We keep losing school and office jobs because we have no 48-port Cat6 patch panel. Please design one: 2U, unshielded, fixed cables punched down at the back, RJ45 cords at the front. The buyers are cabling contractors. The installer usually works alone, so he needs both hands free for the rack screws, with up to 2 kg of panel and first cables hanging there. Port labels, 12.7 mm high, must change without tools, and one bad port shouldn't scrap the whole panel.

It goes in an EIA-310 rack: face 482.6 x 88.1 mm, corner screws on 465.1 x 76.2 mm, everything behind the ears inside 450 mm. The posts have three holes per unit, tapped or with cage nuts, 10-32 to M6. Wall cabinets are shallow, so 35 mm front to back at most. Ports follow IEC 60603-7: 20 N at most to plug in, a 50 N pull held, 750 matings, 0.75 A a contact. Wire them to T568B. The back takes solid 22 to 26 AWG wire and ordinary 110 punch tools, including the four-pair one, which pushes with up to 222 N. Mated near-end crosstalk has to reach 54 dB at 100 MHz and 46 dB at 250 MHz. Any metalwork needs a place for an M3 earth lug. Rooms are dry, -10 to 60 °C.

Plan on 20,000 a year at a factory cost of no more than $45. We're a stamping and moulding shop. Our moulds only open and shut, with no side slides, and the assembly bench is small, so placing hundreds of tiny parts one at a time won't work.

The designer's answer:

## What the loads and the rack ask

Three forces matter. The four-pair punch tool pushes 222 N towards the front, anywhere on the back. A cord pulls 50 N, also towards the front. Plugging in pushes at most 20 N towards the rear. Two of the three, and much the largest, point forwards, so the ports should bear on the back of whatever spans the rack.

Twenty-four ports in a 450 mm row get 18.75 mm each. Each port needs four pairs of terminals, and the whole thing has 35 mm of depth.

## Six modules, fitted from behind

One board for all 48 ports has the fewest pieces, but one bad port scraps it. Forty-eight single jacks are easy to replace, but need 48 boards and 48 covers on a small bench. I take six identical modules of eight ports, three to a row: one set of moulds serves all, which also helps the cost. Each is 145.4 x 37.8 mm, on a pitch of 146.2 mm, with the rows 45 mm apart.

Fitted from the front, a module would hang on its screws at every punch, 74 N on each of three. Fitted from behind, its floor rests on the sheet and, of the three forces, the screws see only the plugging. Two noses pass through windows with 0.3 mm to spare a side and bring the ports 5 mm out.

## Getting four pairs behind each port

A pair's terminal tower is 7.8 mm long. Four in line at 7.6 mm take 30.6 mm, far more than a port's width. A board on edge behind each jack could carry them along the depth, but 11 mm of jack plus 30.6 mm is 42 mm, over the limit. So one board lies flat behind eight jacks, odd ports ending on the upper towers and even ports on the lower ones, and each block gets the width of two ports. The panel is then 29.5 mm deep.

Each port's four towers stand in one line, as the blades of a four-pair punch tool do. Staggered by 4 mm, they would put the nearest contacts of two pairs 5.9 mm apart instead of 4.3 mm, which lowers their coupling, but the tool would not fit.

## A sheet to bear the punch tool

A flat 1.9 mm sheet fails: 222 N at the middle of 465 mm gives 222 x 465 / 4 = 25,800 N·mm, and on 88.1 x 1.9² / 6 = 53 mm³ that is 487 MPa, before any window is cut. Folding both long edges back 14 mm stiffens it. One such flange has 1.9 x 14³ / 12 = 434 mm⁴ against 50 mm⁴ for the whole flat sheet. The flanges are 449 mm long and pass between the posts. The steel is S235, pierced and folded in a die, then powder coated. Round reliefs end the folds.

## Springs for the plug

Eight springs at 1.02 mm pitch cannot go into the board in one row: holes of 0.85 mm would leave 0.17 mm between them. Their tails stand in three rows 1.5 mm apart. A moulded carrier grips them, and each row is spaced 3.06 mm, so it can be pushed in from its strip at one stroke.

Beryllium copper would give more spring, but there are 384 springs in a panel. Phosphor bronze costs less: I estimate about 1.6 N a contact, 1 N at least, and up to 550 MPa as the highest blade slides home, to be tested. Its temper, not chosen yet, must yield above that. Gold goes only on a stripe where the blade wipes, for the 750 matings, and is plated on the reel. The spring is 0.45 mm thick and widens from 0.45 mm at the blade to 0.8 mm in the carrier, where the bending is greatest. Comb slots of 0.55 mm in the housing keep each tip in line.

A plug couples pair 3-6 to its neighbours. Springs 1 and 2, 4 and 5, and 7 and 8 therefore cross, and copper plates in the four-layer board, not drawn yet, are to cancel the rest in two stages.

## Terminals for the wires

Each wire gets a fork of 0.6 mm tinned phosphor bronze. Its V cuts the insulation and its 0.15 mm slot grips the conductor. A long opening, 0.5 mm wide, lets the arms spring, so one fork serves 22 to 26 AWG. Soldering 384 of these is slow, so each has a needle-eye tail that presses into a 1.4 mm plated hole.

The cover's towers pinch the wires in 0.7 mm slots over the forks. Each fork stands in a blind pocket whose roof is 0.1 mm above its tip, so a wire pulled out cannot take the fork along. Ribs under the towers carry the punch load to the board, and jack walls and a rib carry it on to the floor and the sheet.

## Mouldings without side slides

The housing is PC-ABS, which fills the thin combs; cover and label holder are PC; the carrier is PBT-GF30, for the heat of soldering. All four are V0 grades. Every hook has a window beneath it, so the two mould halves form it alone. Seven latches hold the cover, four above and three below, so it cannot go on upside down. Two screws then clamp cover and board, and a pull on a cable does not work the contacts.

## Hands free, labels and earth

On each ear an acetal pin, 3.8 mm thick, enters the middle hole of a rack unit; that passes a 10-32 thread. Seen from behind, one stands lower left, one upper right, and each carries 10 N. A steel hook over the post would hold the ear off it.

A clear holder over each label card snaps through the sheet onto the housing and lifts off with a fingernail. A film strip along each row carries the wire colours and the rating, and hides the board screws. Two bought M3 standoffs, clinched into the frame, take the earth lug. The tapping screws are bought too, 2.5 x 10 mm and 2.2 x 6.5 mm.

## Order of assembly

Springs go into the carriers row by row, the far row last, lowered behind the near one's tips. Eight carriers are soldered to a board and 64 forks pressed in from the other side. The board drops on the housing's pegs, the cover snaps on, and two screws follow. Each module is tested and gets its sticker. The frame takes its standoffs and pins, then six modules from behind and 18 screws from the front. Wiring strips and labels finish it.

## Check against the brief

- Face and corner slots: met, 482.6 x 88.1 mm and 465.1 x 76.2 mm.
- Inside 450 mm: met by the body, at 449 mm. The pins alone stand outside it, in the posts' holes, and the client must be asked to allow that. A rating sticker on an ear would miss, with 0.1 mm of film between the ear and its post, so the rating is printed on the wiring strips.
- Depth: met, 29.5 mm from port face to tower tip.
- Hands free with 2 kg: to be tested. In a bare 9.5 mm square hole, without a cage nut, the panel hangs 2.9 mm low and must be lifted to start the screws. Two 10-32 cage nuts therefore come with the panel, for the pins to stand in; their float is to be tested too.
- Labels: met for 12.7 mm; the lift-off force is to be tested.
- One bad port: met, one module comes out after its strip, label holder and three screws. Its eight cables must be punched again.
- 20 N to plug in, 50 N pull and 750 matings: to be tested. If one catch takes the whole pull, its shear is 50 / (1.9 x 2.4) = 11 MPa. A six-way telephone plug overbends springs 1 and 8. That stays open: the client must say whether telephone cords will be plugged in, and if so these springs must be reshaped to bear it.
- 0.75 A: to be tested. The current density is high for bronze, but a spring of about 7 milliohms loses only 0.75² x 0.007 = 4 mW.
- T568B: missed for now. The board's tracks, which set it, must still be laid out.
- 22 to 26 AWG: to be tested. The fork's slot is sheared and must then be spread; left closed, it presses harder and the first wire sets it slightly open.
- 222 N: to be tested, with little margin. I estimate up to 220 MPa in the flange, against a yield of 235 MPa, and 1.8 mm of bending. Before release the stress must be worked out on the pierced frame, and the flanges deepened if it reaches yield. Each port's four towers stand in one line, as the blades of an ordinary four-pair tool do. Whether the blades match the 4.3 mm between two pairs and the 3.3 mm within a pair must still be checked.
- Crosstalk: missed for now. With staggered towers I estimate 54.8 dB and 46.2 dB, under 1 dB to spare, and the springs' broad roots may cost half a dB. That would leave 45.7 dB at 250 MHz, a miss, and towers in line lower both figures. The plates must be worked out anew for this, and trimmed on the first boards.
- M3 earth lug: met, at both ends, for a ring lug up to 7 mm wide; the covers leave 7.2 mm between the rows. The standoffs' holes must be masked from the powder coat, which could insulate them.
- -10 to 60 °C: to be tested; being dry, nothing is sealed.
- Moulds and bench: met for the moulds, which need no side slides, and for the springs, which go in by rows. The 384 forks need an insertion machine fed from a reel; for them the bench is not met until the client's shop confirms that it has one, or room for it.
- $45 at 20,000 a year: not costed; pieces, moulds and labour must be priced at that volume before release. Identical modules, phosphor bronze, gold in a stripe and a one-piece frame serve it.

The model below lacks the board's tracks and plates. I hold back its release for these, and until the tool's blades are checked against the towers, the stress is worked out on the pierced frame and the panel is costed. The two cage nuts are not in the model or its list of pieces either, and must be ordered and packed besides.

design.py (build123d, millimetres) builds the pieces and their assembly, and ends with product, the parts list, where each made piece names the folder of its shop programs. Its other words: joins: how the copies of a body hold; flexible: thin and springy; order: each copy with the way it comes from, and how far; stands: false if it is held, hung or bolted down; mounted: what a wall, door or bench holds; yearly: how many are made in a year; spec: the ratings, loads, sizes and flows of such a product; tools: tool points with their payload.

FILE: design.py
"""48-port Cat6 patch panel, 2U. It lies on its face: plugs enter along +z, and +y is up in the rack."""
from math import radians, tan

from build123d import *


# Frame: EIA-310 rack face, 2U, in 14-gauge sheet
PANEL_L, PANEL_W, SHEET, CORNER_R = 482.6, 88.1, 1.9, 1.5
RACK_X, RACK_Y, MID_U = 465.1, 76.2, 44.45
SLOT_L, MID_SLOT_L, SLOT_W = 9.4, 8.8, 7.4
RACK_SLOTS = [(RACK_Y, SLOT_L), (MID_U, MID_SLOT_L)]
FLANGE_L, FLANGE_H, BEND_R = 449, 14, 1.6
BEND_Y = PANEL_W / 2 - SHEET - BEND_R
FACE = 5  # the jacks stand this far out of the frame
BACK = FACE + SHEET
STANDOFF_X, STANDOFF_D, STANDOFF_HOLE, STANDOFF_L, LUG_SCREW_D = 219, 4.2, 4.15, 10, 3
GAP = 0.3  # between a moulding and the coated sheet

# Modules: two rows of three
MODULE_L, MODULE_W, MODULE_PITCH, ROW_PITCH = 145.4, 37.8, 146.2, 45
ROWS = [ROW_PITCH / 2, -ROW_PITCH / 2]
MODULES = [(i * MODULE_PITCH, y) for y in ROWS for i in (1, 0, -1)]
SKIRT_Z, COVER_TOP, COVER_R = 14.5, 22, 0.8
DRAFT, WALL, PLATE, PLAY, LEAD_IN = 0.5, 1.4, 1.6, 0.2, 0.3
FLOOR_BEVEL = 30  # clears the frame's bends
BOARD_L, BOARD_W, BOARD_T, BOARD_Z = 142.4, 32, 1.6, 17
FLOOR_TOP, BOARD_TOP, CEILING = BACK + PLATE, BOARD_Z + BOARD_T, COVER_TOP - PLATE

# Ports: RJ45 jack to IEC 60603-7, contacts up and latch down
PORT_PITCH, GROUP_X, PIN_PITCH = 16.4, 36, 1.02
PORTS = [x + (1.5 - i) * PORT_PITCH for x in (GROUP_X, -GROUP_X) for i in range(4)]
PORT_W, PORT_H, PORT_TOP = 12.05, 7, -2.7  # at the mouth: 11.9 x 6.85 at the stop
LATCH_W, LATCH_H, TAB_W, TAB_H = 6.3, 8.5, 4.06, 10.4
CATCH_Z, STOP_Z, STOP_H, SEAT_Z = 2.4, 8.6, 2.4, 11
POCKET_W, POCKET_H = 10, 6.5
BLADES = [(4.5 - n) * PIN_PITCH for n in range(1, 9)]
COMB_H, COMB_Z, COMB_FLOOR, COMB_SLOT, COMB_MOUTH = 3.5, 3.7, 2.5, 0.55, 0.75
PORT_Y, NOSE_Y = PORT_TOP - PORT_H / 2, PORT_TOP + (COMB_H - TAB_H) / 2
NOSE_L, NOSE_W = 3 * PORT_PITCH + PORT_W + 2 * WALL, TAB_H + COMB_H + 2 * WALL
NOSES = [(-GROUP_X, NOSE_Y), (GROUP_X, NOSE_Y)]
WINDOW, WINDOW_R = (NOSE_L + 2 * GAP, NOSE_W + 2 * GAP), 1

# Jack springs, drawn free: a plug lifts them 0.75 +-0.2, with about 1.6 N and 1 N at least
SPRING_T, SPRING_W, LEG_W, POINT_W, POINT_L, SPRING_R = 0.45, 0.45, 0.65, 0.2, 0.5, 1.35
SLOPE, LEAN, KINK, RAMP_Y, RAMP_Z = 13, 8, 25, PORT_TOP - 1.5, 8
RAMP_STEP = 0.05  # the longer a spring's leg, the less a blade lifts it, as its ramp starts higher
TIP_Z, KINK_Z, WIDE_Z, TAIL_OUT = 2.9, 4.8, 10.2, 1
# Their legs cross 1 with 2, 4 with 5 and 7 with 8 against the plug's crosstalk
TAIL_Y, TAIL_PITCH, CROSS_Y = 1, 1.5, (-4.2, -1.2)
# The three kinds: (z of the knee, y of the tail, step sideways)
NEAR, MIDDLE, FAR = (13.4, TAIL_Y - TAIL_PITCH, -PIN_PITCH), (12.95, TAIL_Y, 0), (12.5, TAIL_Y + TAIL_PITCH, PIN_PITCH)
SPRINGS = {1: NEAR, 2: FAR, 3: MIDDLE, 4: NEAR, 5: FAR, 6: MIDDLE, 7: NEAR, 8: FAR}
PINS = {n: (BLADES[n - 1] + step, y) for n, (_, y, step) in SPRINGS.items()}
CARRIER_L, CARRIER_W, CARRIER_T, FEET, FOOT_D, FOOT_H = 9.6, 5.2, 1.2, (8.6, 4.2), 0.6, 0.3
GRIP, SPUR, PIN_HOLE = 0.03, 0.1, 0.85
ROOT_W, SHOULDER_W, SHOULDER_L = 0.8, 1, 0.3  # a spring is widest where the carrier holds it
CARRIER_Z, LEG_HOLE, SPRING_END = BOARD_Z - FOOT_H - CARRIER_T, (ROOT_W - GRIP, SPRING_T - GRIP), BOARD_TOP + TAIL_OUT
TAIL_EDGE = [(POINT_W / 2, SPRING_END), (SPRING_W / 2, SPRING_END - POINT_L), (SPRING_W / 2, BOARD_Z), (ROOT_W / 2, BOARD_Z - FOOT_H),
             (ROOT_W / 2 + SPUR, CARRIER_Z + CARRIER_T / 2), (ROOT_W / 2, CARRIER_Z + CARRIER_T / 2), (ROOT_W / 2, CARRIER_Z),
             (SHOULDER_W / 2, CARRIER_Z), (SHOULDER_W / 2, CARRIER_Z - SHOULDER_L), (LEG_W / 2, CARRIER_Z - SHOULDER_L - POINT_L)]
RAMP_EDGE = [(LEG_W / 2, WIDE_Z), (SPRING_W / 2, WIDE_Z - POINT_L), (SPRING_W / 2, TIP_Z + LEAD_IN), (POINT_W / 2, TIP_Z)]

# Terminals: 110 style, a tower for each pair and a block of four for each port; odd ports go up, even ports down
BLOCK_PITCH, TOWER_PITCH, TOWER_SHIFT, TOWER_Y = 16.8, 7.6, 4.5, 10
TOWER_L, TOWER_W, TOWER_TOP = 7.8, 4.4, 29.5
WIRE_PITCH, WIRE_SLOT, WIRE_Z, VEE_W, VEE_H, ANVIL = 3.3, 0.7, 25.3, 2.6, 1.5, 1.2
BLOCKS = [x + (1.5 - i) * BLOCK_PITCH for x in (GROUP_X, -GROUP_X) for i in range(4)]
TOWERS = [[(x + way * ((1.5 - k) * TOWER_PITCH - TOWER_SHIFT), way * TOWER_Y) for k in range(4)]
          for x, way in zip(BLOCKS, (1, -1) * 4)]
TOWER_PLACES = [Location((x, y), 0 if y > 0 else 180) for port in TOWERS for x, y in port]
IDCS = [(x + s * WIRE_PITCH / 2, y) for port in TOWERS for x, y in port for s in (1, -1)]

# Insulation displacement contacts for 22 to 26 AWG, and the ribs that take the punch tool's load
IDC_T, IDC_W, IDC_NECK, IDC_H, IDC_MOUTH, IDC_SLOT, IDC_HOLE = 0.6, 2.8, 1.6, 8.9, 0.9, 0.15, 1.4
EYE_L, EYE_W, EYE_BULGE, EYE_NECK, TAIL_ROOM = 1.7, 0.5, 1.5, 1.25, 2.2
THROAT_Z, NECK_Z, ROOT_Z, TAIL_Z = 8, 6.4, 1.7, -BOARD_T - TAIL_OUT
OPENING_W, OPENING_Z = 0.5, 6
IDC_EDGE = [(EYE_W / 2, TAIL_Z), (EYE_BULGE / 2, -0.75 * BOARD_T), (EYE_BULGE / 2, -0.25 * BOARD_T), (EYE_NECK / 2, 0),
            (IDC_W / 2, 0), (IDC_W / 2, ROOT_Z), (IDC_NECK / 2, NECK_Z), (IDC_NECK / 2, IDC_H)]
IDC_FORK = [(IDC_MOUTH / 2, IDC_H), (IDC_SLOT / 2, THROAT_Z), (IDC_SLOT / 2, ROOT_Z)]
IDC_POCKET, POCKET_TAPER, FUNNEL_W, FUNNEL_Z, ROOF_Z = (2.4, IDC_T + PLAY), 2, 1.6, CEILING + 1.2, BOARD_TOP + IDC_H + PLAY / 2
RIB_Y, RIB_T, COVER_RIB_T, COVER_RIB_PITCH = 12, 1.2, 1, 3.5

# Latches that hold the cover: (x, side)
CORNER_X, MIDDLE_X = 67.9, 35
LATCHES = [(x, 1) for x in (-CORNER_X, -MIDDLE_X, MIDDLE_X, CORNER_X)] + [(x, -1) for x in (-CORNER_X, 0, CORNER_X)]
ARM_W, ARM_T, ARM_TAPER, HOOK_H, HOOK_Y, NOTCH_W = 5.6, 1.6, 2.5, 2, 16.2, 6.8
ARM_Y = MODULE_W / 2 - ARM_T
ARM_ROOT, HOOK_Z, HOOK_WINDOW, LEDGE_W, LEDGE_L = 10.5, CEILING + 0.25, 2, 5.4, 2.6

# Wiring strip, and the lips that hold it: (x, side, distance from the middle)
WIRING_L, WIRING_W, WIRING_T, NECK_L, NECK_W = 436, 14, 0.25, 10, 10.6
LIP_X, LIP_L, LIP_OUT, LIP_T, LIP_Z = 67, 8, 0.8, 1, COVER_TOP + WIRING_T + PLAY
LIPS = [(LIP_X, 1, NECK_W / 2 + PLAY), (LIP_X, -1, NECK_W / 2 + PLAY),
        (-LIP_X, 1, WIRING_W / 2 + PLAY)]

# Tapping screws: (diameter, length, head, its height); three hold a module to the frame, two its cover and board
SCREW, SCREW_X, SCREW_HOLE, PILOT_D, BOSS_D = (2.5, 10, 4.8, 2.07), 67, 3.2, 2.05, 5.5
SCREWS = [(-SCREW_X, RIB_Y), (0, NOSE_Y), (SCREW_X, RIB_Y)]
FIX_Y, BOARD_HOLE, WELL_D, WELL_WALL = 3.4, 2.8, 5.2, 1.1
BOARD_SCREWS, WELL_Z = [(-GROUP_X, FIX_Y), (GROUP_X, FIX_Y)], BOARD_TOP + WELL_WALL

# Pegs that place the board: (x, length of its hole)
PEG_X, PEG_D, PEG_H, PEG_HOLE, PEG_SLOT, POST_D = 68, 2.2, 2.8, 2.3, 2.9, 3.4
PEGS = [(-PEG_X, PEG_SLOT), (0, PEG_HOLE), (PEG_X, PEG_SLOT)]

# Holder for a label of 12.7
CARD, CARD_T, LABEL_Y = (121.5, 12.7, 1), 0.4, RIB_Y
HOLDER_L, HOLDER_T, RIM, NAIL_BEVEL = 127, 1.8, 1, 0.6
HOLDER_W, PANE_Z = CARD[1] + PLAY + 2 * RIM, FACE - CARD_T - PLAY / 2
CLIP_X, CLIP_W, CLIP_T, CLIP_BARB, CLIP_RAMP, CLIP_SLOT, CLIP_WINDOW = 61, 2.8, 1.3, 1, 0.6, (2.6, 4.4), (1.6, 4)
TIE_TOP, TIE_X = 12.5, CLIP_X - PLAY
CLIP_Z = TIE_TOP - 0.15  # the catches bear on the ties
CLIP_SLOTS = [(s * (TIE_X + CLIP_SLOT[0] / 2), LABEL_Y) for s in (1, -1)]
CLIP_PASS = (CLIP_SLOT[0] + CLIP_BARB, CLIP_SLOT[1])  # in the frame, the barb passes too
CLIP_PASSES = [(s * (TIE_X + (CLIP_SLOT[0] - CLIP_BARB) / 2), LABEL_Y) for s in (1, -1)]

# Locating pin: it enters the middle hole of a rack unit, EIA-310, tapped or with a cage nut, 10-32 to M6
PIN_D, PIN_TOP, PIN_CHAMFER = 3.8, 14, 0.6
CUP_L, CUP_W, CUP_WALL = MID_SLOT_L - 2 * GAP, SLOT_W - 2 * GAP, 0.8
BUTTON_D, STRAP_W, STRAP_T, PIN_ARM_W, PIN_ARM_T, PIN_BORE = 13, 6, 1.8, 8, 3, 4.4
# Its screw stands inside the rack's opening of 450
PIN_SCREW, PIN_SCREW_X, PIN_SCREW_HOLE, PIN_PILOT_D, PIN_BOSS_D, PIN_BOSS_H = (2.2, 6.5, 4.2, 1.83), 221.8, 2.6, 1.75, 5, 5
PIN_SCREWS, PIN_ARM = [(s * PIN_SCREW_X, s * MID_U / 2) for s in (-1, 1)], RACK_X / 2 - PIN_SCREW_X

# Stickers: (length, width, corner radius)
FILM, TEST, TEST_Z = 0.1, (36, 8, 2), 15.5

FROM_BASE = (Align.CENTER, Align.MIN)
ON_BASE = (Align.CENTER, Align.CENTER, Align.MIN)


def level(z):
    return Plane.XY.offset(z)


def sided(places):
    """Places along the module's upper (1) or lower (-1) edge, each with its +y outward."""
    return [Location((x, 0), 90 - 90 * side) for x, side, *_ in places]


def drafted(height, mode=Mode.ADD, angle=DRAFT):
    """Extrudes the last sketch up or down, narrowing by the draft."""
    for solid in extrude(amount=height, mode=Mode.PRIVATE).solids():
        start, *sides, end = solid.faces().sort_by(Axis((0, 0, 0), (0, 0, height)))
        add(solid.draft(sides, Plane(start.center(), z_dir=(0, 0, height)), angle), mode=mode)


def mirrored(edge):
    """Corners of a symmetric outline, from those of its right edge."""
    return [*edge, *[(-x, z) for x, z in reversed(edge)]]


def snap_arm(root, hook, width, thickness, barb, ramp=0):
    """A leaning, tapered arm from z = root to z = hook, whose bevelled barb points to -y; its catch rises by ramp."""
    slope, top = tan(radians(DRAFT)), hook + ramp + HOOK_H
    with BuildPart() as arm:
        with BuildSketch(Plane.YZ):
            Polygon((0, root), (thickness, root), (thickness - (top - root) * slope, top), (thickness / 4, top),
                    (-barb, hook + ramp + HOOK_H / 5), (-barb, hook + ramp), ((root - hook) * slope, hook), align=None)
        extrude(amount=width / 2, both=True)
        draft(arm.faces().filter_by(Axis.X), level(hook), ARM_TAPER)
    return arm.part


def make_frame():
    """Steel plate with its long edges folded back, and two windows for each module."""
    with BuildPart() as frame:
        with BuildSketch(level(FACE)):
            RectangleRounded(PANEL_L, PANEL_W, CORNER_R)
            with Locations((0, BEND_Y), Location((0, -BEND_Y), 180)):
                Rectangle(FLANGE_L + 2 * SHEET, FLANGE_H, align=FROM_BASE, mode=Mode.SUBTRACT)
            with GridLocations(FLANGE_L + SHEET, 2 * BEND_Y, 2, 2):  # bend reliefs
                Circle(SHEET / 2, mode=Mode.SUBTRACT)
            for pitch, length in RACK_SLOTS:
                with GridLocations(RACK_X, pitch, 2, 2):
                    SlotOverall(length, SLOT_W, mode=Mode.SUBTRACT)
            with GridLocations(2 * STANDOFF_X, 0, 2, 1):
                Circle(STANDOFF_HOLE / 2, mode=Mode.SUBTRACT)
            with Locations(*PIN_SCREWS):
                Circle(PIN_SCREW_HOLE / 2, mode=Mode.SUBTRACT)
            with Locations(*MODULES):  # windows, screw holes and slots for the label holder
                with Locations(*NOSES):
                    RectangleRounded(*WINDOW, WINDOW_R, mode=Mode.SUBTRACT)
                with Locations(*SCREWS):
                    Circle(SCREW_HOLE / 2, mode=Mode.SUBTRACT)
                with Locations(*CLIP_PASSES):
                    RectangleRounded(*CLIP_PASS, WINDOW_R, mode=Mode.SUBTRACT)
        extrude(amount=SHEET)
        with BuildSketch(Plane.YZ):
            with BuildLine():
                bend = CenterArc((BEND_Y, BACK + BEND_R), BEND_R + SHEET / 2, -90, 90)
                Line(bend @ 1, ((PANEL_W - SHEET) / 2, FACE + FLANGE_H))
            trace(line_width=SHEET)
            mirror(about=Plane.YZ)
        extrude(amount=FLANGE_L / 2, both=True)
    return frame.part


def port_room():
    # What one RJ45 port takes out of the housing
    with BuildPart() as port:
        with BuildSketch():
            with Locations((0, PORT_Y)):
                Rectangle(PORT_W, PORT_H)
        drafted(SEAT_Z)
        with Locations((0, PORT_TOP - PORT_H, STOP_Z)):  # shoulders that stop the plug's body
            Box(PORT_W, 2 * STOP_H, SEAT_Z - STOP_Z, align=ON_BASE, mode=Mode.SUBTRACT)
        with BuildSketch():  # stepped slot for the plug's latch; its back is the catch
            with Locations(Location((0, PORT_Y), 180)):
                Rectangle(LATCH_W, LATCH_H - PORT_H / 2, align=FROM_BASE)
                Rectangle(TAB_W, TAB_H - PORT_H / 2, align=FROM_BASE)
        extrude(amount=CATCH_Z)
        for width, y0, y1, z in ((LATCH_W + PLAY, PORT_TOP - TAB_H - PLAY, PORT_Y, CATCH_Z),  # latch channel
                                 (POCKET_W, PORT_Y, PORT_TOP + COMB_H, COMB_Z),  # room for the springs to rise
                                 (POCKET_W, PORT_Y, PORT_TOP + POCKET_H, FLOOR_TOP),  # for their legs and carrier
                                 (PORT_W, PORT_TOP - PORT_H, PORT_TOP, SEAT_Z)):  # behind the shoulders
            with BuildSketch(level(BOARD_Z)):
                with Locations((0, y0)):
                    Rectangle(width, y1 - y0, align=FROM_BASE)
            drafted(z - BOARD_Z)
        with BuildSketch(Plane.XZ.offset(PLAY - PORT_TOP)):  # the comb keeps each spring in line with its blade; it is shallow, so that its ribs fill
            with Locations(*[(x, 0) for x in BLADES]):
                Polygon(*mirrored([(COMB_SLOT / 2, COMB_FLOOR), (COMB_SLOT / 2, COMB_Z - LEAD_IN), (COMB_MOUTH / 2, COMB_Z)]), align=None)
        extrude(amount=-COMB_H)
    return port.part


def make_jack_housing():
    """Eight jacks on a floor that bears on the frame, with ribs under the board and latches for the cover."""
    port, latch = port_room(), snap_arm(FLOOR_TOP, HOOK_Z, ARM_W, ARM_T, ARM_Y - HOOK_Y)
    with BuildSketch() as boxes:  # a wall round each port, and bosses for the board's screws
        with Locations(*BOARD_SCREWS):
            Circle(BOSS_D / 2)
        with Locations(*[(x, 0) for x in PORTS]):
            for width, y0, y1 in ((PORT_W, PORT_TOP - PORT_H, PORT_TOP), (LATCH_W + PLAY, PORT_TOP - TAB_H, PORT_Y),
                                  (POCKET_W, PORT_Y, PORT_TOP + POCKET_H)):
                with Locations((0, y0 - WALL)):
                    Rectangle(width + 2 * WALL, y1 - y0 + 2 * WALL, align=FROM_BASE)
    with BuildPart() as housing:
        with BuildSketch(level(BACK)):  # floor, with a window under each hook and slots for the label holder
            Rectangle(MODULE_L, MODULE_W)
            with Locations(*sided(LATCHES)):
                with Locations((0, ARM_Y - HOOK_WINDOW / 2)):
                    Rectangle(NOTCH_W, HOOK_WINDOW, mode=Mode.SUBTRACT)
            with Locations(*CLIP_SLOTS):
                Rectangle(*CLIP_SLOT, mode=Mode.SUBTRACT)
        extrude(amount=PLATE)
        draft([housing.faces().sort_by(axis)[end] for axis in (Axis.X, Axis.Y) for end in (0, -1)], level(FLOOR_TOP), -FLOOR_BEVEL)
        with BuildSketch(level(BACK)):  # noses, cored out between the ports
            with Locations(*NOSES):
                RectangleRounded(NOSE_L, NOSE_W, WINDOW_R - GAP)
        drafted(-BACK)
        with BuildSketch(level(FLOOR_TOP)):
            with Locations(*NOSES):
                Rectangle(NOSE_L - 2 * WALL, NOSE_W - 2 * WALL)
            add(boxes.sketch, mode=Mode.SUBTRACT)
        drafted(WALL - FLOOR_TOP, Mode.SUBTRACT)
        with BuildSketch(level(FLOOR_TOP)):  # jack walls, rib, bosses and posts carry the board
            add(boxes.sketch)
            with Locations((0, RIB_Y)):
                Rectangle(2 * PORTS[1] + PORT_PITCH, RIB_T)
            with Locations(*SCREWS):
                Circle(BOSS_D / 2)
            with Locations(*[(x, FIX_Y) for x, _ in PEGS]):
                Circle(POST_D / 2)
        drafted(BOARD_Z - FLOOR_TOP)
        with Locations(*[(x, FIX_Y, BOARD_Z) for x, _ in PEGS]):
            Cylinder(PEG_D / 2, PEG_H, align=ON_BASE)
        chamfer(housing.edges().group_by(Axis.Z)[-1], LEAD_IN)
        with BuildSketch(level(FLOOR_TOP)):  # ties from the jacks to the rib and the bosses; the label holder catches on the ends of the last
            with Locations(*[(x, PORT_TOP + POCKET_H + WALL / 2) for x in (*PORTS[1:-1], SCREW_X - RIB_T, RIB_T - SCREW_X)]):
                Rectangle(RIB_T, RIB_Y - PORT_TOP - POCKET_H - WALL / 2, align=FROM_BASE)
            with Locations((0, NOSE_Y)):
                Rectangle(2 * PORTS[3] - PORT_W - WALL, RIB_T)
            with Locations((0, LABEL_Y)):
                Rectangle(2 * TIE_X, RIB_T)
        drafted(TIE_TOP - FLOOR_TOP)
        with BuildSketch(level(FLOOR_TOP)):  # outer wall
            Rectangle(MODULE_L, MODULE_W)
            Rectangle(MODULE_L - 2 * WALL, MODULE_W - 2 * WALL, mode=Mode.SUBTRACT)
        drafted(SKIRT_Z - PLAY - FLOOR_TOP)
        with BuildSketch(level(ARM_ROOT)):  # open beside each latch
            with Locations(*sided(LATCHES)):
                with Locations((0, MODULE_W / 2)):
                    Rectangle(NOTCH_W + 2 * ARM_T + 2 * PLAY, 4 * ARM_T)
        drafted(SKIRT_Z - ARM_ROOT, Mode.SUBTRACT, -DRAFT)
        with Locations(*[(0, s * TOWER_Y, BOARD_Z) for s in (1, -1)]):  # room for the IDC tails
            Box(MODULE_L, TAIL_ROOM, 2 * (TAIL_OUT + 2 * PLAY), mode=Mode.SUBTRACT)
        with Locations(*[(x, 0) for x in PORTS]):
            add(port, mode=Mode.SUBTRACT)
        with BuildSketch(level(BACK)):
            with Locations(*SCREWS):
                Circle(PILOT_D / 2)
        drafted(BOARD_Z - BACK, Mode.SUBTRACT)
        with BuildSketch(level(BOARD_Z)):
            with Locations(*BOARD_SCREWS):
                Circle(PILOT_D / 2)
        drafted(FLOOR_TOP - BOARD_Z, Mode.SUBTRACT)
        with Locations(*sided(LATCHES)):
            with Locations((0, ARM_Y)):
                add(latch)
    return housing.part

def wire_tower():
    """Three teeth that part a pair and pinch each wire over its IDC, and an anvil on which the punch tool trims it."""
    half, knee = WIRE_SLOT / 2, TOWER_TOP - VEE_H
    lean = (knee - WIRE_Z) * tan(radians(DRAFT))
    with BuildPart() as tower:
        with BuildSketch(level(COVER_TOP)):
            Rectangle(TOWER_L, TOWER_W)
        drafted(TOWER_TOP - COVER_TOP)
        with BuildSketch(Plane.XZ):
            with GridLocations(WIRE_PITCH, 0, 2, 1):
                Polygon((-half, WIRE_Z), (half, WIRE_Z), (half + lean, knee), (VEE_W / 2, TOWER_TOP),
                        (-VEE_W / 2, TOWER_TOP), (-half - lean, knee), align=None)
        extrude(amount=TOWER_W, both=True, mode=Mode.SUBTRACT)
        with BuildSketch(level(COVER_TOP)):
            Rectangle(TOWER_L, TOWER_W / 2 + ANVIL, align=FROM_BASE)
        drafted(WIRE_Z - COVER_TOP)
    return tower.part

def idc_pockets():
    # Blind pockets lead two IDCs up into their tower, leave their arms room to spread and trap their tips
    length, width = IDC_POCKET
    with BuildPart() as pocket:
        with BuildSketch(Plane.YZ):
            Polygon(*mirrored([(FUNNEL_W / 2, CEILING), (width / 2, ROOF_Z)]), align=None)
        extrude(amount=length / 2, both=True)
        draft(pocket.faces().filter_by(Axis.X), level(ROOF_Z), POCKET_TAPER)
    with BuildPart() as pockets:
        with GridLocations(WIRE_PITCH, 0, 2, 1):
            add(pocket.part)
        with Locations((0, 0, CEILING)):
            Box(WIRE_PITCH + IDC_W + 2 * PLAY, FUNNEL_W, FUNNEL_Z - CEILING, align=ON_BASE)
    return pockets.part


def make_rear_cover():
    """A shallow lid over the board, with 32 towers in two lines and a notch for each latch."""
    tower, pockets = wire_tower(), idc_pockets()
    with BuildPart() as cover:
        with BuildSketch(level(SKIRT_Z)):
            RectangleRounded(MODULE_L, MODULE_W, COVER_R)
        drafted(COVER_TOP - SKIRT_Z)
        with BuildSketch(level(SKIRT_Z)):
            Rectangle(BOARD_L + 2 * PLAY, MODULE_W - 2 * WALL)
        drafted(CEILING - SKIRT_Z, Mode.SUBTRACT)
        with BuildSketch(level(COVER_TOP)):
            with Locations(*sided(LATCHES)):
                with Locations((0, HOOK_Y - GAP)):
                    Rectangle(NOTCH_W, 2 * ARM_T, align=FROM_BASE)
        drafted(SKIRT_Z - COVER_TOP, Mode.SUBTRACT)
        with BuildSketch(level(BOARD_TOP)):  # ribs under the towers, ledges under the hooks and the screws' wells bear on the board
            with Locations((0, RIB_Y), (0, -RIB_Y)):
                with GridLocations(0, COVER_RIB_PITCH, 1, 3):
                    Rectangle(MODULE_L - WALL, COVER_RIB_T)
            with Locations(*sided(LATCHES)):
                with Locations((0, ARM_Y - GAP - LEDGE_L)):
                    Rectangle(LEDGE_W, LEDGE_L, align=FROM_BASE)
            with Locations(*BOARD_SCREWS):
                Circle(WELL_D / 2 + WELL_WALL)
        extrude(amount=CEILING - BOARD_TOP)
        with Locations(*[(x, y, COVER_TOP) for x, y in BOARD_SCREWS]):  # the wiring strip hides them
            CounterBoreHole(BOARD_HOLE / 2, WELL_D / 2, COVER_TOP - WELL_Z)
        with Locations(*TOWER_PLACES):
            add(tower)
            add(pockets, mode=Mode.SUBTRACT)
        for place, (_, _, y) in zip(sided(LIPS), LIPS):
            with Locations(place * Pos(0, y - WALL / 2, CEILING)):  # a window under each lip
                Box(LIP_L + 2 * PLAY, WALL, PLATE, align=ON_BASE, mode=Mode.SUBTRACT)
            with BuildSketch(Plane(place * Plane.YZ.location)):
                Polygon((y, COVER_TOP), (y + WALL, COVER_TOP), (y + WALL, LIP_Z + LIP_T), (y - LIP_OUT / 2, LIP_Z + LIP_T),
                        (y - LIP_OUT, LIP_Z + LIP_T / 2), (y - LIP_OUT, LIP_Z), (y, LIP_Z), align=None)
            extrude(amount=LIP_L / 2, both=True)
    return cover.part


def make_circuit_board():
    # Bare four-layer board of one module
    with BuildPart() as board:
        with BuildSketch():
            Rectangle(BOARD_L, BOARD_W)
            with Locations(*[(port + x, y) for port in PORTS for x, y in PINS.values()]):
                Circle(PIN_HOLE / 2, mode=Mode.SUBTRACT)
            with Locations(*IDCS):
                Circle(IDC_HOLE / 2, mode=Mode.SUBTRACT)
            with Locations(*BOARD_SCREWS):
                Circle(BOARD_HOLE / 2, mode=Mode.SUBTRACT)
            for x, length in PEGS:
                with Locations((x, FIX_Y)):
                    SlotOverall(length, PEG_HOLE, mode=Mode.SUBTRACT)
        extrude(amount=BOARD_T)
    return board.part


def make_contact_carrier():
    # Grips the tails of eight springs in funnelled holes; its feet keep it off the solder joints
    across, along = LEG_HOLE
    with BuildPart() as carrier:
        with BuildSketch(level(CARRIER_Z)):
            with Locations((0, TAIL_Y)):
                RectangleRounded(CARRIER_L, CARRIER_W, LEAD_IN)
        extrude(amount=CARRIER_T)
        with Locations((0, TAIL_Y, BOARD_Z - FOOT_H)):
            with GridLocations(*FEET, 2, 2):
                Cylinder(FOOT_D / 2, FOOT_H, align=ON_BASE)
        for x, y in PINS.values():
            with BuildSketch(Plane((x, y, CARRIER_Z), x_dir=(0, 1, 0), z_dir=(1, 0, 0))):
                Polygon(*mirrored([(along / 2 + PLAY, 0), (along / 2, LEAD_IN), (along / 2, CARRIER_T)]), align=None)
            extrude(amount=across / 2, both=True, mode=Mode.SUBTRACT)
    return carrier.part


def spring_path(kind):
    """Corners of a spring's middle line as (y, z): tail, heel, knee, kink, tip."""
    knee_z, tail_y, _ = kind
    ramp_y = RAMP_Y + RAMP_STEP * (tail_y - TAIL_Y) / TAIL_PITCH
    knee_y, kink_y = (ramp_y + (RAMP_Z - z) * tan(radians(SLOPE)) for z in (knee_z, KINK_Z))
    return [(tail_y, SPRING_END), (tail_y, knee_z + (tail_y - knee_y) * tan(radians(LEAN))), (knee_y, knee_z),
            (kink_y, KINK_Z), (kink_y + (KINK_Z - TIP_Z) * tan(radians(SLOPE + KINK)), TIP_Z)]


def contact_spring(kind):
    # A ramp for the plug's blade, a wider leg that steps sideways, a shoulder that stops on the carrier, a broad root with two spurs
    # and a pointed tail
    step = kind[2]
    with BuildPart() as outline:
        with BuildSketch(Plane.XZ):
            Polygon(*mirrored([*RAMP_EDGE, (POINT_W / 2, 0)][::-1]), align=None)
            with Locations((step, 0)):
                Polygon(*mirrored(TAIL_EDGE[::-1]), align=None)
        extrude(amount=PORT_H, both=True)
        leg = [(0, -PORT_H), (0, CROSS_Y[0]), (step, CROSS_Y[1]), (step, PORT_H)]
        with BuildSketch(level(WIDE_Z)):
            Polygon(*[(x + LEG_W / 2, y) for x, y in leg], *[(x - LEG_W / 2, y) for x, y in reversed(leg)], align=None)
        extrude(amount=CARRIER_Z - WIDE_Z)
    with BuildPart() as spring:
        with BuildLine(Plane.YZ):
            FilletPolyline(*spring_path(kind), radius=SPRING_R + SPRING_T / 2)
        with BuildSketch(level(SPRING_END)):
            with Locations((0, kind[1])):
                Rectangle(POCKET_W, SPRING_T)
        sweep()
        add(outline.part, mode=Mode.INTERSECT)
    return spring.part


def make_near_contact_spring():
    return contact_spring(NEAR)


def make_middle_contact_spring():
    return contact_spring(MIDDLE)


def make_far_contact_spring():
    return contact_spring(FAR)


def make_idc_contact():
    # A fork whose V cuts the insulation and whose tapered arms spring on the wire, either side of a long opening; its needle eye,
    # drawn free, closes 0.2 in the board. The slot is sheared and then spread to its width
    with BuildPart() as idc:
        with BuildSketch(Plane.XZ):
            Polygon((0, TAIL_Z), *IDC_EDGE, *IDC_FORK, (0, ROOT_Z), align=None)
            mirror(about=Plane.YZ)
            SlotCenterPoint((0, (ROOT_Z + OPENING_Z) / 2), (0, OPENING_Z), OPENING_W, mode=Mode.SUBTRACT)
            with Locations((0, -BOARD_T / 2)):
                SlotOverall(EYE_L, EYE_W, rotation=90, mode=Mode.SUBTRACT)
        extrude(amount=IDC_T / 2, both=True)
    return idc.part


def make_locating_pin():
    """A pin that stands in one mid-U slot of an ear, and a cup that closes the other; only the pin stands behind the ear."""
    with BuildPart() as pin:
        with BuildSketch(level(FACE)):  # two buttons on a strap
            with Locations((0, 0), (0, MID_U)):
                Circle(BUTTON_D / 2)
            Rectangle(STRAP_W, MID_U, align=FROM_BASE)
        extrude(amount=-STRAP_T)
        with BuildSketch(level(FACE)):  # an arm with a boss for the screw
            SlotCenterPoint((PIN_ARM / 2, 0), (PIN_ARM, 0), PIN_ARM_W)
        extrude(amount=-PIN_ARM_T)
        with Locations((PIN_ARM, 0, FACE - PIN_BOSS_H)):
            Cylinder(PIN_BOSS_D / 2, PIN_BOSS_H, align=ON_BASE)
            Cylinder(PIN_PILOT_D / 2, PIN_BOSS_H, align=ON_BASE, mode=Mode.SUBTRACT)
        with BuildSketch(level(FACE)):  # plugs in the two slots
            with Locations((0, 0), (0, MID_U)):
                SlotOverall(CUP_L, CUP_W)
        extrude(amount=SHEET)
        with BuildSketch(level(BACK)):  # the cup
            with Locations((0, MID_U)):
                SlotOverall(CUP_L - 2 * CUP_WALL, CUP_W - 2 * CUP_WALL)
        drafted(-SHEET, Mode.SUBTRACT)
        with BuildSketch(level(BACK)):  # the pin
            Circle(PIN_D / 2)
        drafted(PIN_TOP - BACK)
        chamfer(pin.edges().sort_by(Axis.Z)[-1], PIN_CHAMFER)
        with BuildSketch(level(FACE - PIN_ARM_T)):  # cored from the front
            Circle(PIN_BORE / 2)
        drafted(PIN_ARM_T, Mode.SUBTRACT)
    return pin.part


def make_label_holder():
    # A clear tray over the label card. Its clips stop it endwise in the housing's floor, and their barbs face inward, so a pull at its middle
    # tightens them; their sloping catches draw it home, and let go when a nail lifts one end
    clip = snap_arm(PANE_Z, CLIP_Z, CLIP_W, CLIP_T, CLIP_BARB, CLIP_RAMP)
    with BuildPart() as holder:
        with BuildSketch(level(FACE - HOLDER_T)):
            Rectangle(HOLDER_L, HOLDER_W)
        extrude(amount=HOLDER_T)
        with Locations((0, 0, PANE_Z)):
            Box(HOLDER_L, HOLDER_W - 2 * RIM, HOLDER_T, align=ON_BASE, mode=Mode.SUBTRACT)
        chamfer(holder.edges().filter_by(Axis.Y).group_by(Axis.Z)[1], NAIL_BEVEL)
        with PolarLocations(CLIP_X, 2):  # a window under each barb
            add(clip, rotation=(0, 0, -90))
            Box(*CLIP_WINDOW, PANE_Z, align=(Align.MAX, Align.CENTER, Align.MIN), mode=Mode.SUBTRACT)
    return holder.part


def make_wiring_strip():
    """Film that runs between the towers of three covers, necked at their lips."""
    with BuildPart() as strip:
        with BuildSketch():
            Rectangle(WIRING_L, WIRING_W)
            with Locations((LIP_X, 0)):
                with GridLocations(MODULE_PITCH, WIRING_W, 3, 2):
                    Rectangle(NECK_L, WIRING_W - NECK_W, mode=Mode.SUBTRACT)
        extrude(amount=WIRING_T)
    return strip.part


def label(size, thickness):
    with BuildPart() as film:
        with BuildSketch():
            RectangleRounded(*size)
        extrude(amount=thickness)
    return film.part


def make_label_card():
    return label(CARD, CARD_T)


def make_test_sticker():
    return label(TEST, FILM)


def tapping_screw(diameter, length, head, height):
    # Pan head with a cross recess; it forms its own thread
    with BuildPart() as screw:
        with BuildSketch(Plane.XZ):
            Polygon((0, -length), (diameter / 10, -length), (diameter / 2, 0.8 * diameter - length), (diameter / 2, 0), (head / 2, 0),
                    (head / 2, 0.6 * height), (head / 3, height), (0, height), align=None)
        revolve(axis=Axis.Z)
        with BuildSketch(level(height)):
            for turn in (0, 90):
                Rectangle(diameter, diameter / 4, rotation=turn)
        extrude(amount=-height / 2, mode=Mode.SUBTRACT)
    return screw.part


def make_module_screw():
    return tapping_screw(*SCREW)


def make_pin_screw():
    return tapping_screw(*PIN_SCREW)


def make_bonding_standoff():
    # Self-clinching standoff M3 x 10, whose top takes an earth lug; its flush head and clinch groove are left out
    with BuildPart() as standoff:
        with BuildSketch():
            Circle(STANDOFF_D / 2)
            Circle(LUG_SCREW_D / 2, mode=Mode.SUBTRACT)
        extrude(amount=STANDOFF_L)
    return standoff.part


if __name__ == "__main__":
    housing, cover, board, carrier = make_jack_housing(), make_rear_cover(), make_circuit_board(), make_contact_carrier()
    near, middle, far, idc = make_near_contact_spring(), make_middle_contact_spring(), make_far_contact_spring(), make_idc_contact()
    holder, card, sticker, strip = make_label_holder(), make_label_card(), make_test_sticker(), make_wiring_strip()
    pin, screw, pin_screw, standoff = make_locating_pin(), make_module_screw(), make_pin_screw(), make_bonding_standoff()
    modules = [Pos(x, y) for x, y in MODULES]
    jacks = [module * Pos(x, 0) for module in modules for x in PORTS]
    assembly = Compound(children=[
        Pos() * make_frame(),  # Frame-1
        *[module * housing for module in modules],  # Jack housing
        *[module * cover for module in modules],  # Rear cover
        *[module * Pos(0, 0, BOARD_Z) * board for module in modules],  # Circuit board
        *[jack * carrier for jack in jacks],  # Contact carrier
        *[jack * Pos(x, 0) * near for jack in jacks for x in BLADES[0::3]],  # Near contact spring
        *[jack * Pos(x, 0) * middle for jack in jacks for x in BLADES[2::3]],  # Middle contact spring
        *[jack * Pos(x, 0) * far for jack in jacks for x in BLADES[1::3]],  # Far contact spring
        *[module * Pos(x, y, BOARD_TOP) * idc for module in modules for x, y in IDCS],  # IDC contact
        *[module * Pos(x, y, FACE) * Rot(180, 0, 0) * screw for module in modules for x, y in SCREWS],  # Module screw
        *[module * Pos(x, y, WELL_Z) * screw for module in modules for x, y in BOARD_SCREWS],  # Board screw
        *[module * Pos(0, LABEL_Y) * holder for module in modules],  # Label holder
        *[module * Pos(0, LABEL_Y, FACE - CARD_T) * card for module in modules],  # Label card
        *[module * Pos(0, -MODULE_W / 2, TEST_Z) * Rot(90, 0, 0) * sticker for module in modules],  # Test sticker
        *[Pos(0, y, COVER_TOP) * strip for y in ROWS],  # Wiring strip
        *[Rot(0, 0, turn) * Pos(-RACK_X / 2, -MID_U / 2) * pin for turn in (0, 180)],  # Locating pin
        *[Pos(x, y, BACK) * pin_screw for x, y in PIN_SCREWS],  # Pin screw
        *[Pos(x, 0, FACE) * standoff for x in (-STANDOFF_X, STANDOFF_X)],  # Bonding standoff
    ])


def copies(piece, count, run=0):
    """Names of count copies in a row, after so many runs of that length."""
    return [f"{piece}-{run * count + i + 1}" for i in range(count)]


def springs(jack):
    return [copies(f"{kind} contact spring", count, jack) for kind, count in (("Near", 3), ("Middle", 2), ("Far", 3))]


def put(names, way):
    return {"put": names, "from": way, "travel": 30}


def jack_steps(jack):
    """Each row of springs goes in at one stroke; the far row is lowered behind the tips of the near one."""
    near, middle, far = springs(jack)
    return [{"put": [f"Contact carrier-{jack + 1}"]}, put(near, FRONT), put(middle, FRONT), {"put": far, "path": [[0, 0, -5], [0, 15, 0]]}]


FRONT, REAR = [0, 0, -1], [0, 0, 1]
CATCH_X, STOP_X = PORTS[3] + (TAB_W + LATCH_W) / 4, PORTS[3] + (LATCH_W + PORT_W) / 4  # a plug's load on one side of its port
joins = [[name, "Frame-1", "press"] for name in copies("Bonding standoff", 2)]  # clinched: the sheet flows into its groove
module_steps, label_steps = [], []
for m in range(len(MODULES)):
    own_board, own_housing, own_cover, own_sticker = (f"{piece}-{m + 1}" for piece in ("Circuit board", "Jack housing", "Rear cover", "Test sticker"))
    ports, idcs = range(m * len(PORTS), (m + 1) * len(PORTS)), copies("IDC contact", len(IDCS), m)
    joins += [[name, f"Contact carrier-{j + 1}", "press"] for j in ports for row in springs(j) for name in row]
    joins += [[name, own_board, "solder"] for j in ports for row in springs(j) for name in row]
    joins += [[name, own_board, "press"] for name in idcs]
    joins += [[own_cover, own_housing, "snap"], [f"Label holder-{m + 1}", own_housing, "snap"],
              [own_sticker, own_cover, "glue"], [own_sticker, own_housing, "glue"],
              [f"Wiring strip-{m // 3 + 1}", own_cover, "snap"]]  # the film is bowed and tucked under rigid lips
    module_steps.append({"group": f"module-{m + 1}", "steps": [
        {"group": f"contacts-{m + 1}", "steps": [
            *[{"group": f"jack-{j + 1}", "steps": jack_steps(j)} for j in ports],
            {"put": [own_board]},
            put(copies("@jack", len(PORTS), m), FRONT),
            put(idcs, REAR)]},
        {"put": [own_housing]},
        put([f"@contacts-{m + 1}"], REAR),
        put([own_cover], REAR),
        put(copies("Board screw", len(BOARD_SCREWS), m), REAR),
        put([own_sticker], [0, -1, 0])]})
    label_steps.append({"group": f"label-{m + 1}", "steps": [  # the card goes in sideways, under the barbs
        {"put": [f"Label holder-{m + 1}"]}, {"put": [f"Label card-{m + 1}"], "path": [[0, 0, 2], [0, 20, 0]]}]})

product = {
    "name": "48-port Cat6 patch panel, 2U",
    "yearly": 20000,
    "pieces": {
        "Frame": {"folder": "frame", "material": "mild steel S235", "finish": "black paint"},  # powder coat
        "Jack housing": {"folder": "jack_housing", "material": "PC-ABS V0", "finish": "black plastic"},
        "Rear cover": {"folder": "rear_cover", "material": "PC V0", "finish": "white plastic"},
        "Circuit board": {"folder": "circuit_board", "material": "FR4", "finish": "green plastic"},
        "Contact carrier": {"folder": "contact_carrier", "material": "PBT-GF30 V0", "finish": "black plastic"},
        "Near contact spring": {"folder": "near_spring", "material": "phosphor bronze", "finish": "gold", "flexible": True},
        "Middle contact spring": {"folder": "middle_spring", "material": "phosphor bronze", "finish": "gold", "flexible": True},
        "Far contact spring": {"folder": "far_spring", "material": "phosphor bronze", "finish": "gold", "flexible": True},
        "IDC contact": {"folder": "idc", "material": "phosphor bronze", "finish": "tin", "flexible": True},  # eye and fork spring
        "Label holder": {"folder": "label_holder", "material": "PC V0", "finish": "clear"},
        "Label card": {"folder": "label_card", "material": "card", "finish": "white card"},
        "Test sticker": {"folder": "test_sticker", "material": "PET", "finish": "white plastic"},
        "Wiring strip": {"folder": "wiring_strip", "material": "PET", "finish": "white plastic", "flexible": True},
        "Locating pin": {"folder": "locating_pin", "material": "acetal (POM)", "finish": "black plastic"},
        "Module screw": {"bought": "TAPPING 2.5x10"},
        "Board screw": {"bought": "TAPPING 2.5x10"},
        "Pin screw": {"bought": "TAPPING 2.2x6.5"},
        "Bonding standoff": {"bought": "STANDOFF M3x10"},
    },
    "joins": joins,
    "order": [
        *module_steps,
        *label_steps,
        {"put": ["Frame-1"]},
        put(copies("Bonding standoff", 2), FRONT),
        put(copies("Locating pin", 2), FRONT),
        put(copies("Pin screw", 2), REAR),
        *[put([name], REAR) for name in copies("@module", 6)],
        put(copies("Module screw", 18), FRONT),
        put(copies("Wiring strip", 2), REAR),
        put(copies("@label", 6), FRONT),
    ],
    "stands": False,
    "mounted": ["Frame-1"],

    "spec": {
        "size": [PANEL_L, PANEL_W, None],
        "mates": [["Frame-1", "rack 19 2U"], ["Jack housing-1", "RJ45 jack"]],
        "swap": {"pull": FRONT, "grip": "Frame-1", "tools": True},
        # IEC 60603-7 at 60 C: 0.75 A a contact, so 1.5 A a pair
        "amps": {"Near contact spring-1": 0.75, "Middle contact spring-1": 0.75, "Far contact spring-1": 0.75, "IDC contact-1": 0.75},
        "celsius": [-10, 60],
        "loads": [{"on": "Rear cover-5", "newtons": 222, "way": FRONT, "at": [TOWERS[3][1][0], ROWS[1] - TOWER_Y, WIRE_Z]},  # four-pair punch tool, by the flange
                  {"on": "Jack housing-2", "newtons": 50, "way": FRONT, "at": [CATCH_X, ROWS[0] + PORT_TOP - LATCH_H, CATCH_Z]},  # pull on a cord
                  {"on": "Jack housing-2", "newtons": 20, "way": REAR, "at": [STOP_X, ROWS[0] + PORT_TOP - PORT_H, STOP_Z]}],  # plugging in
    },
}
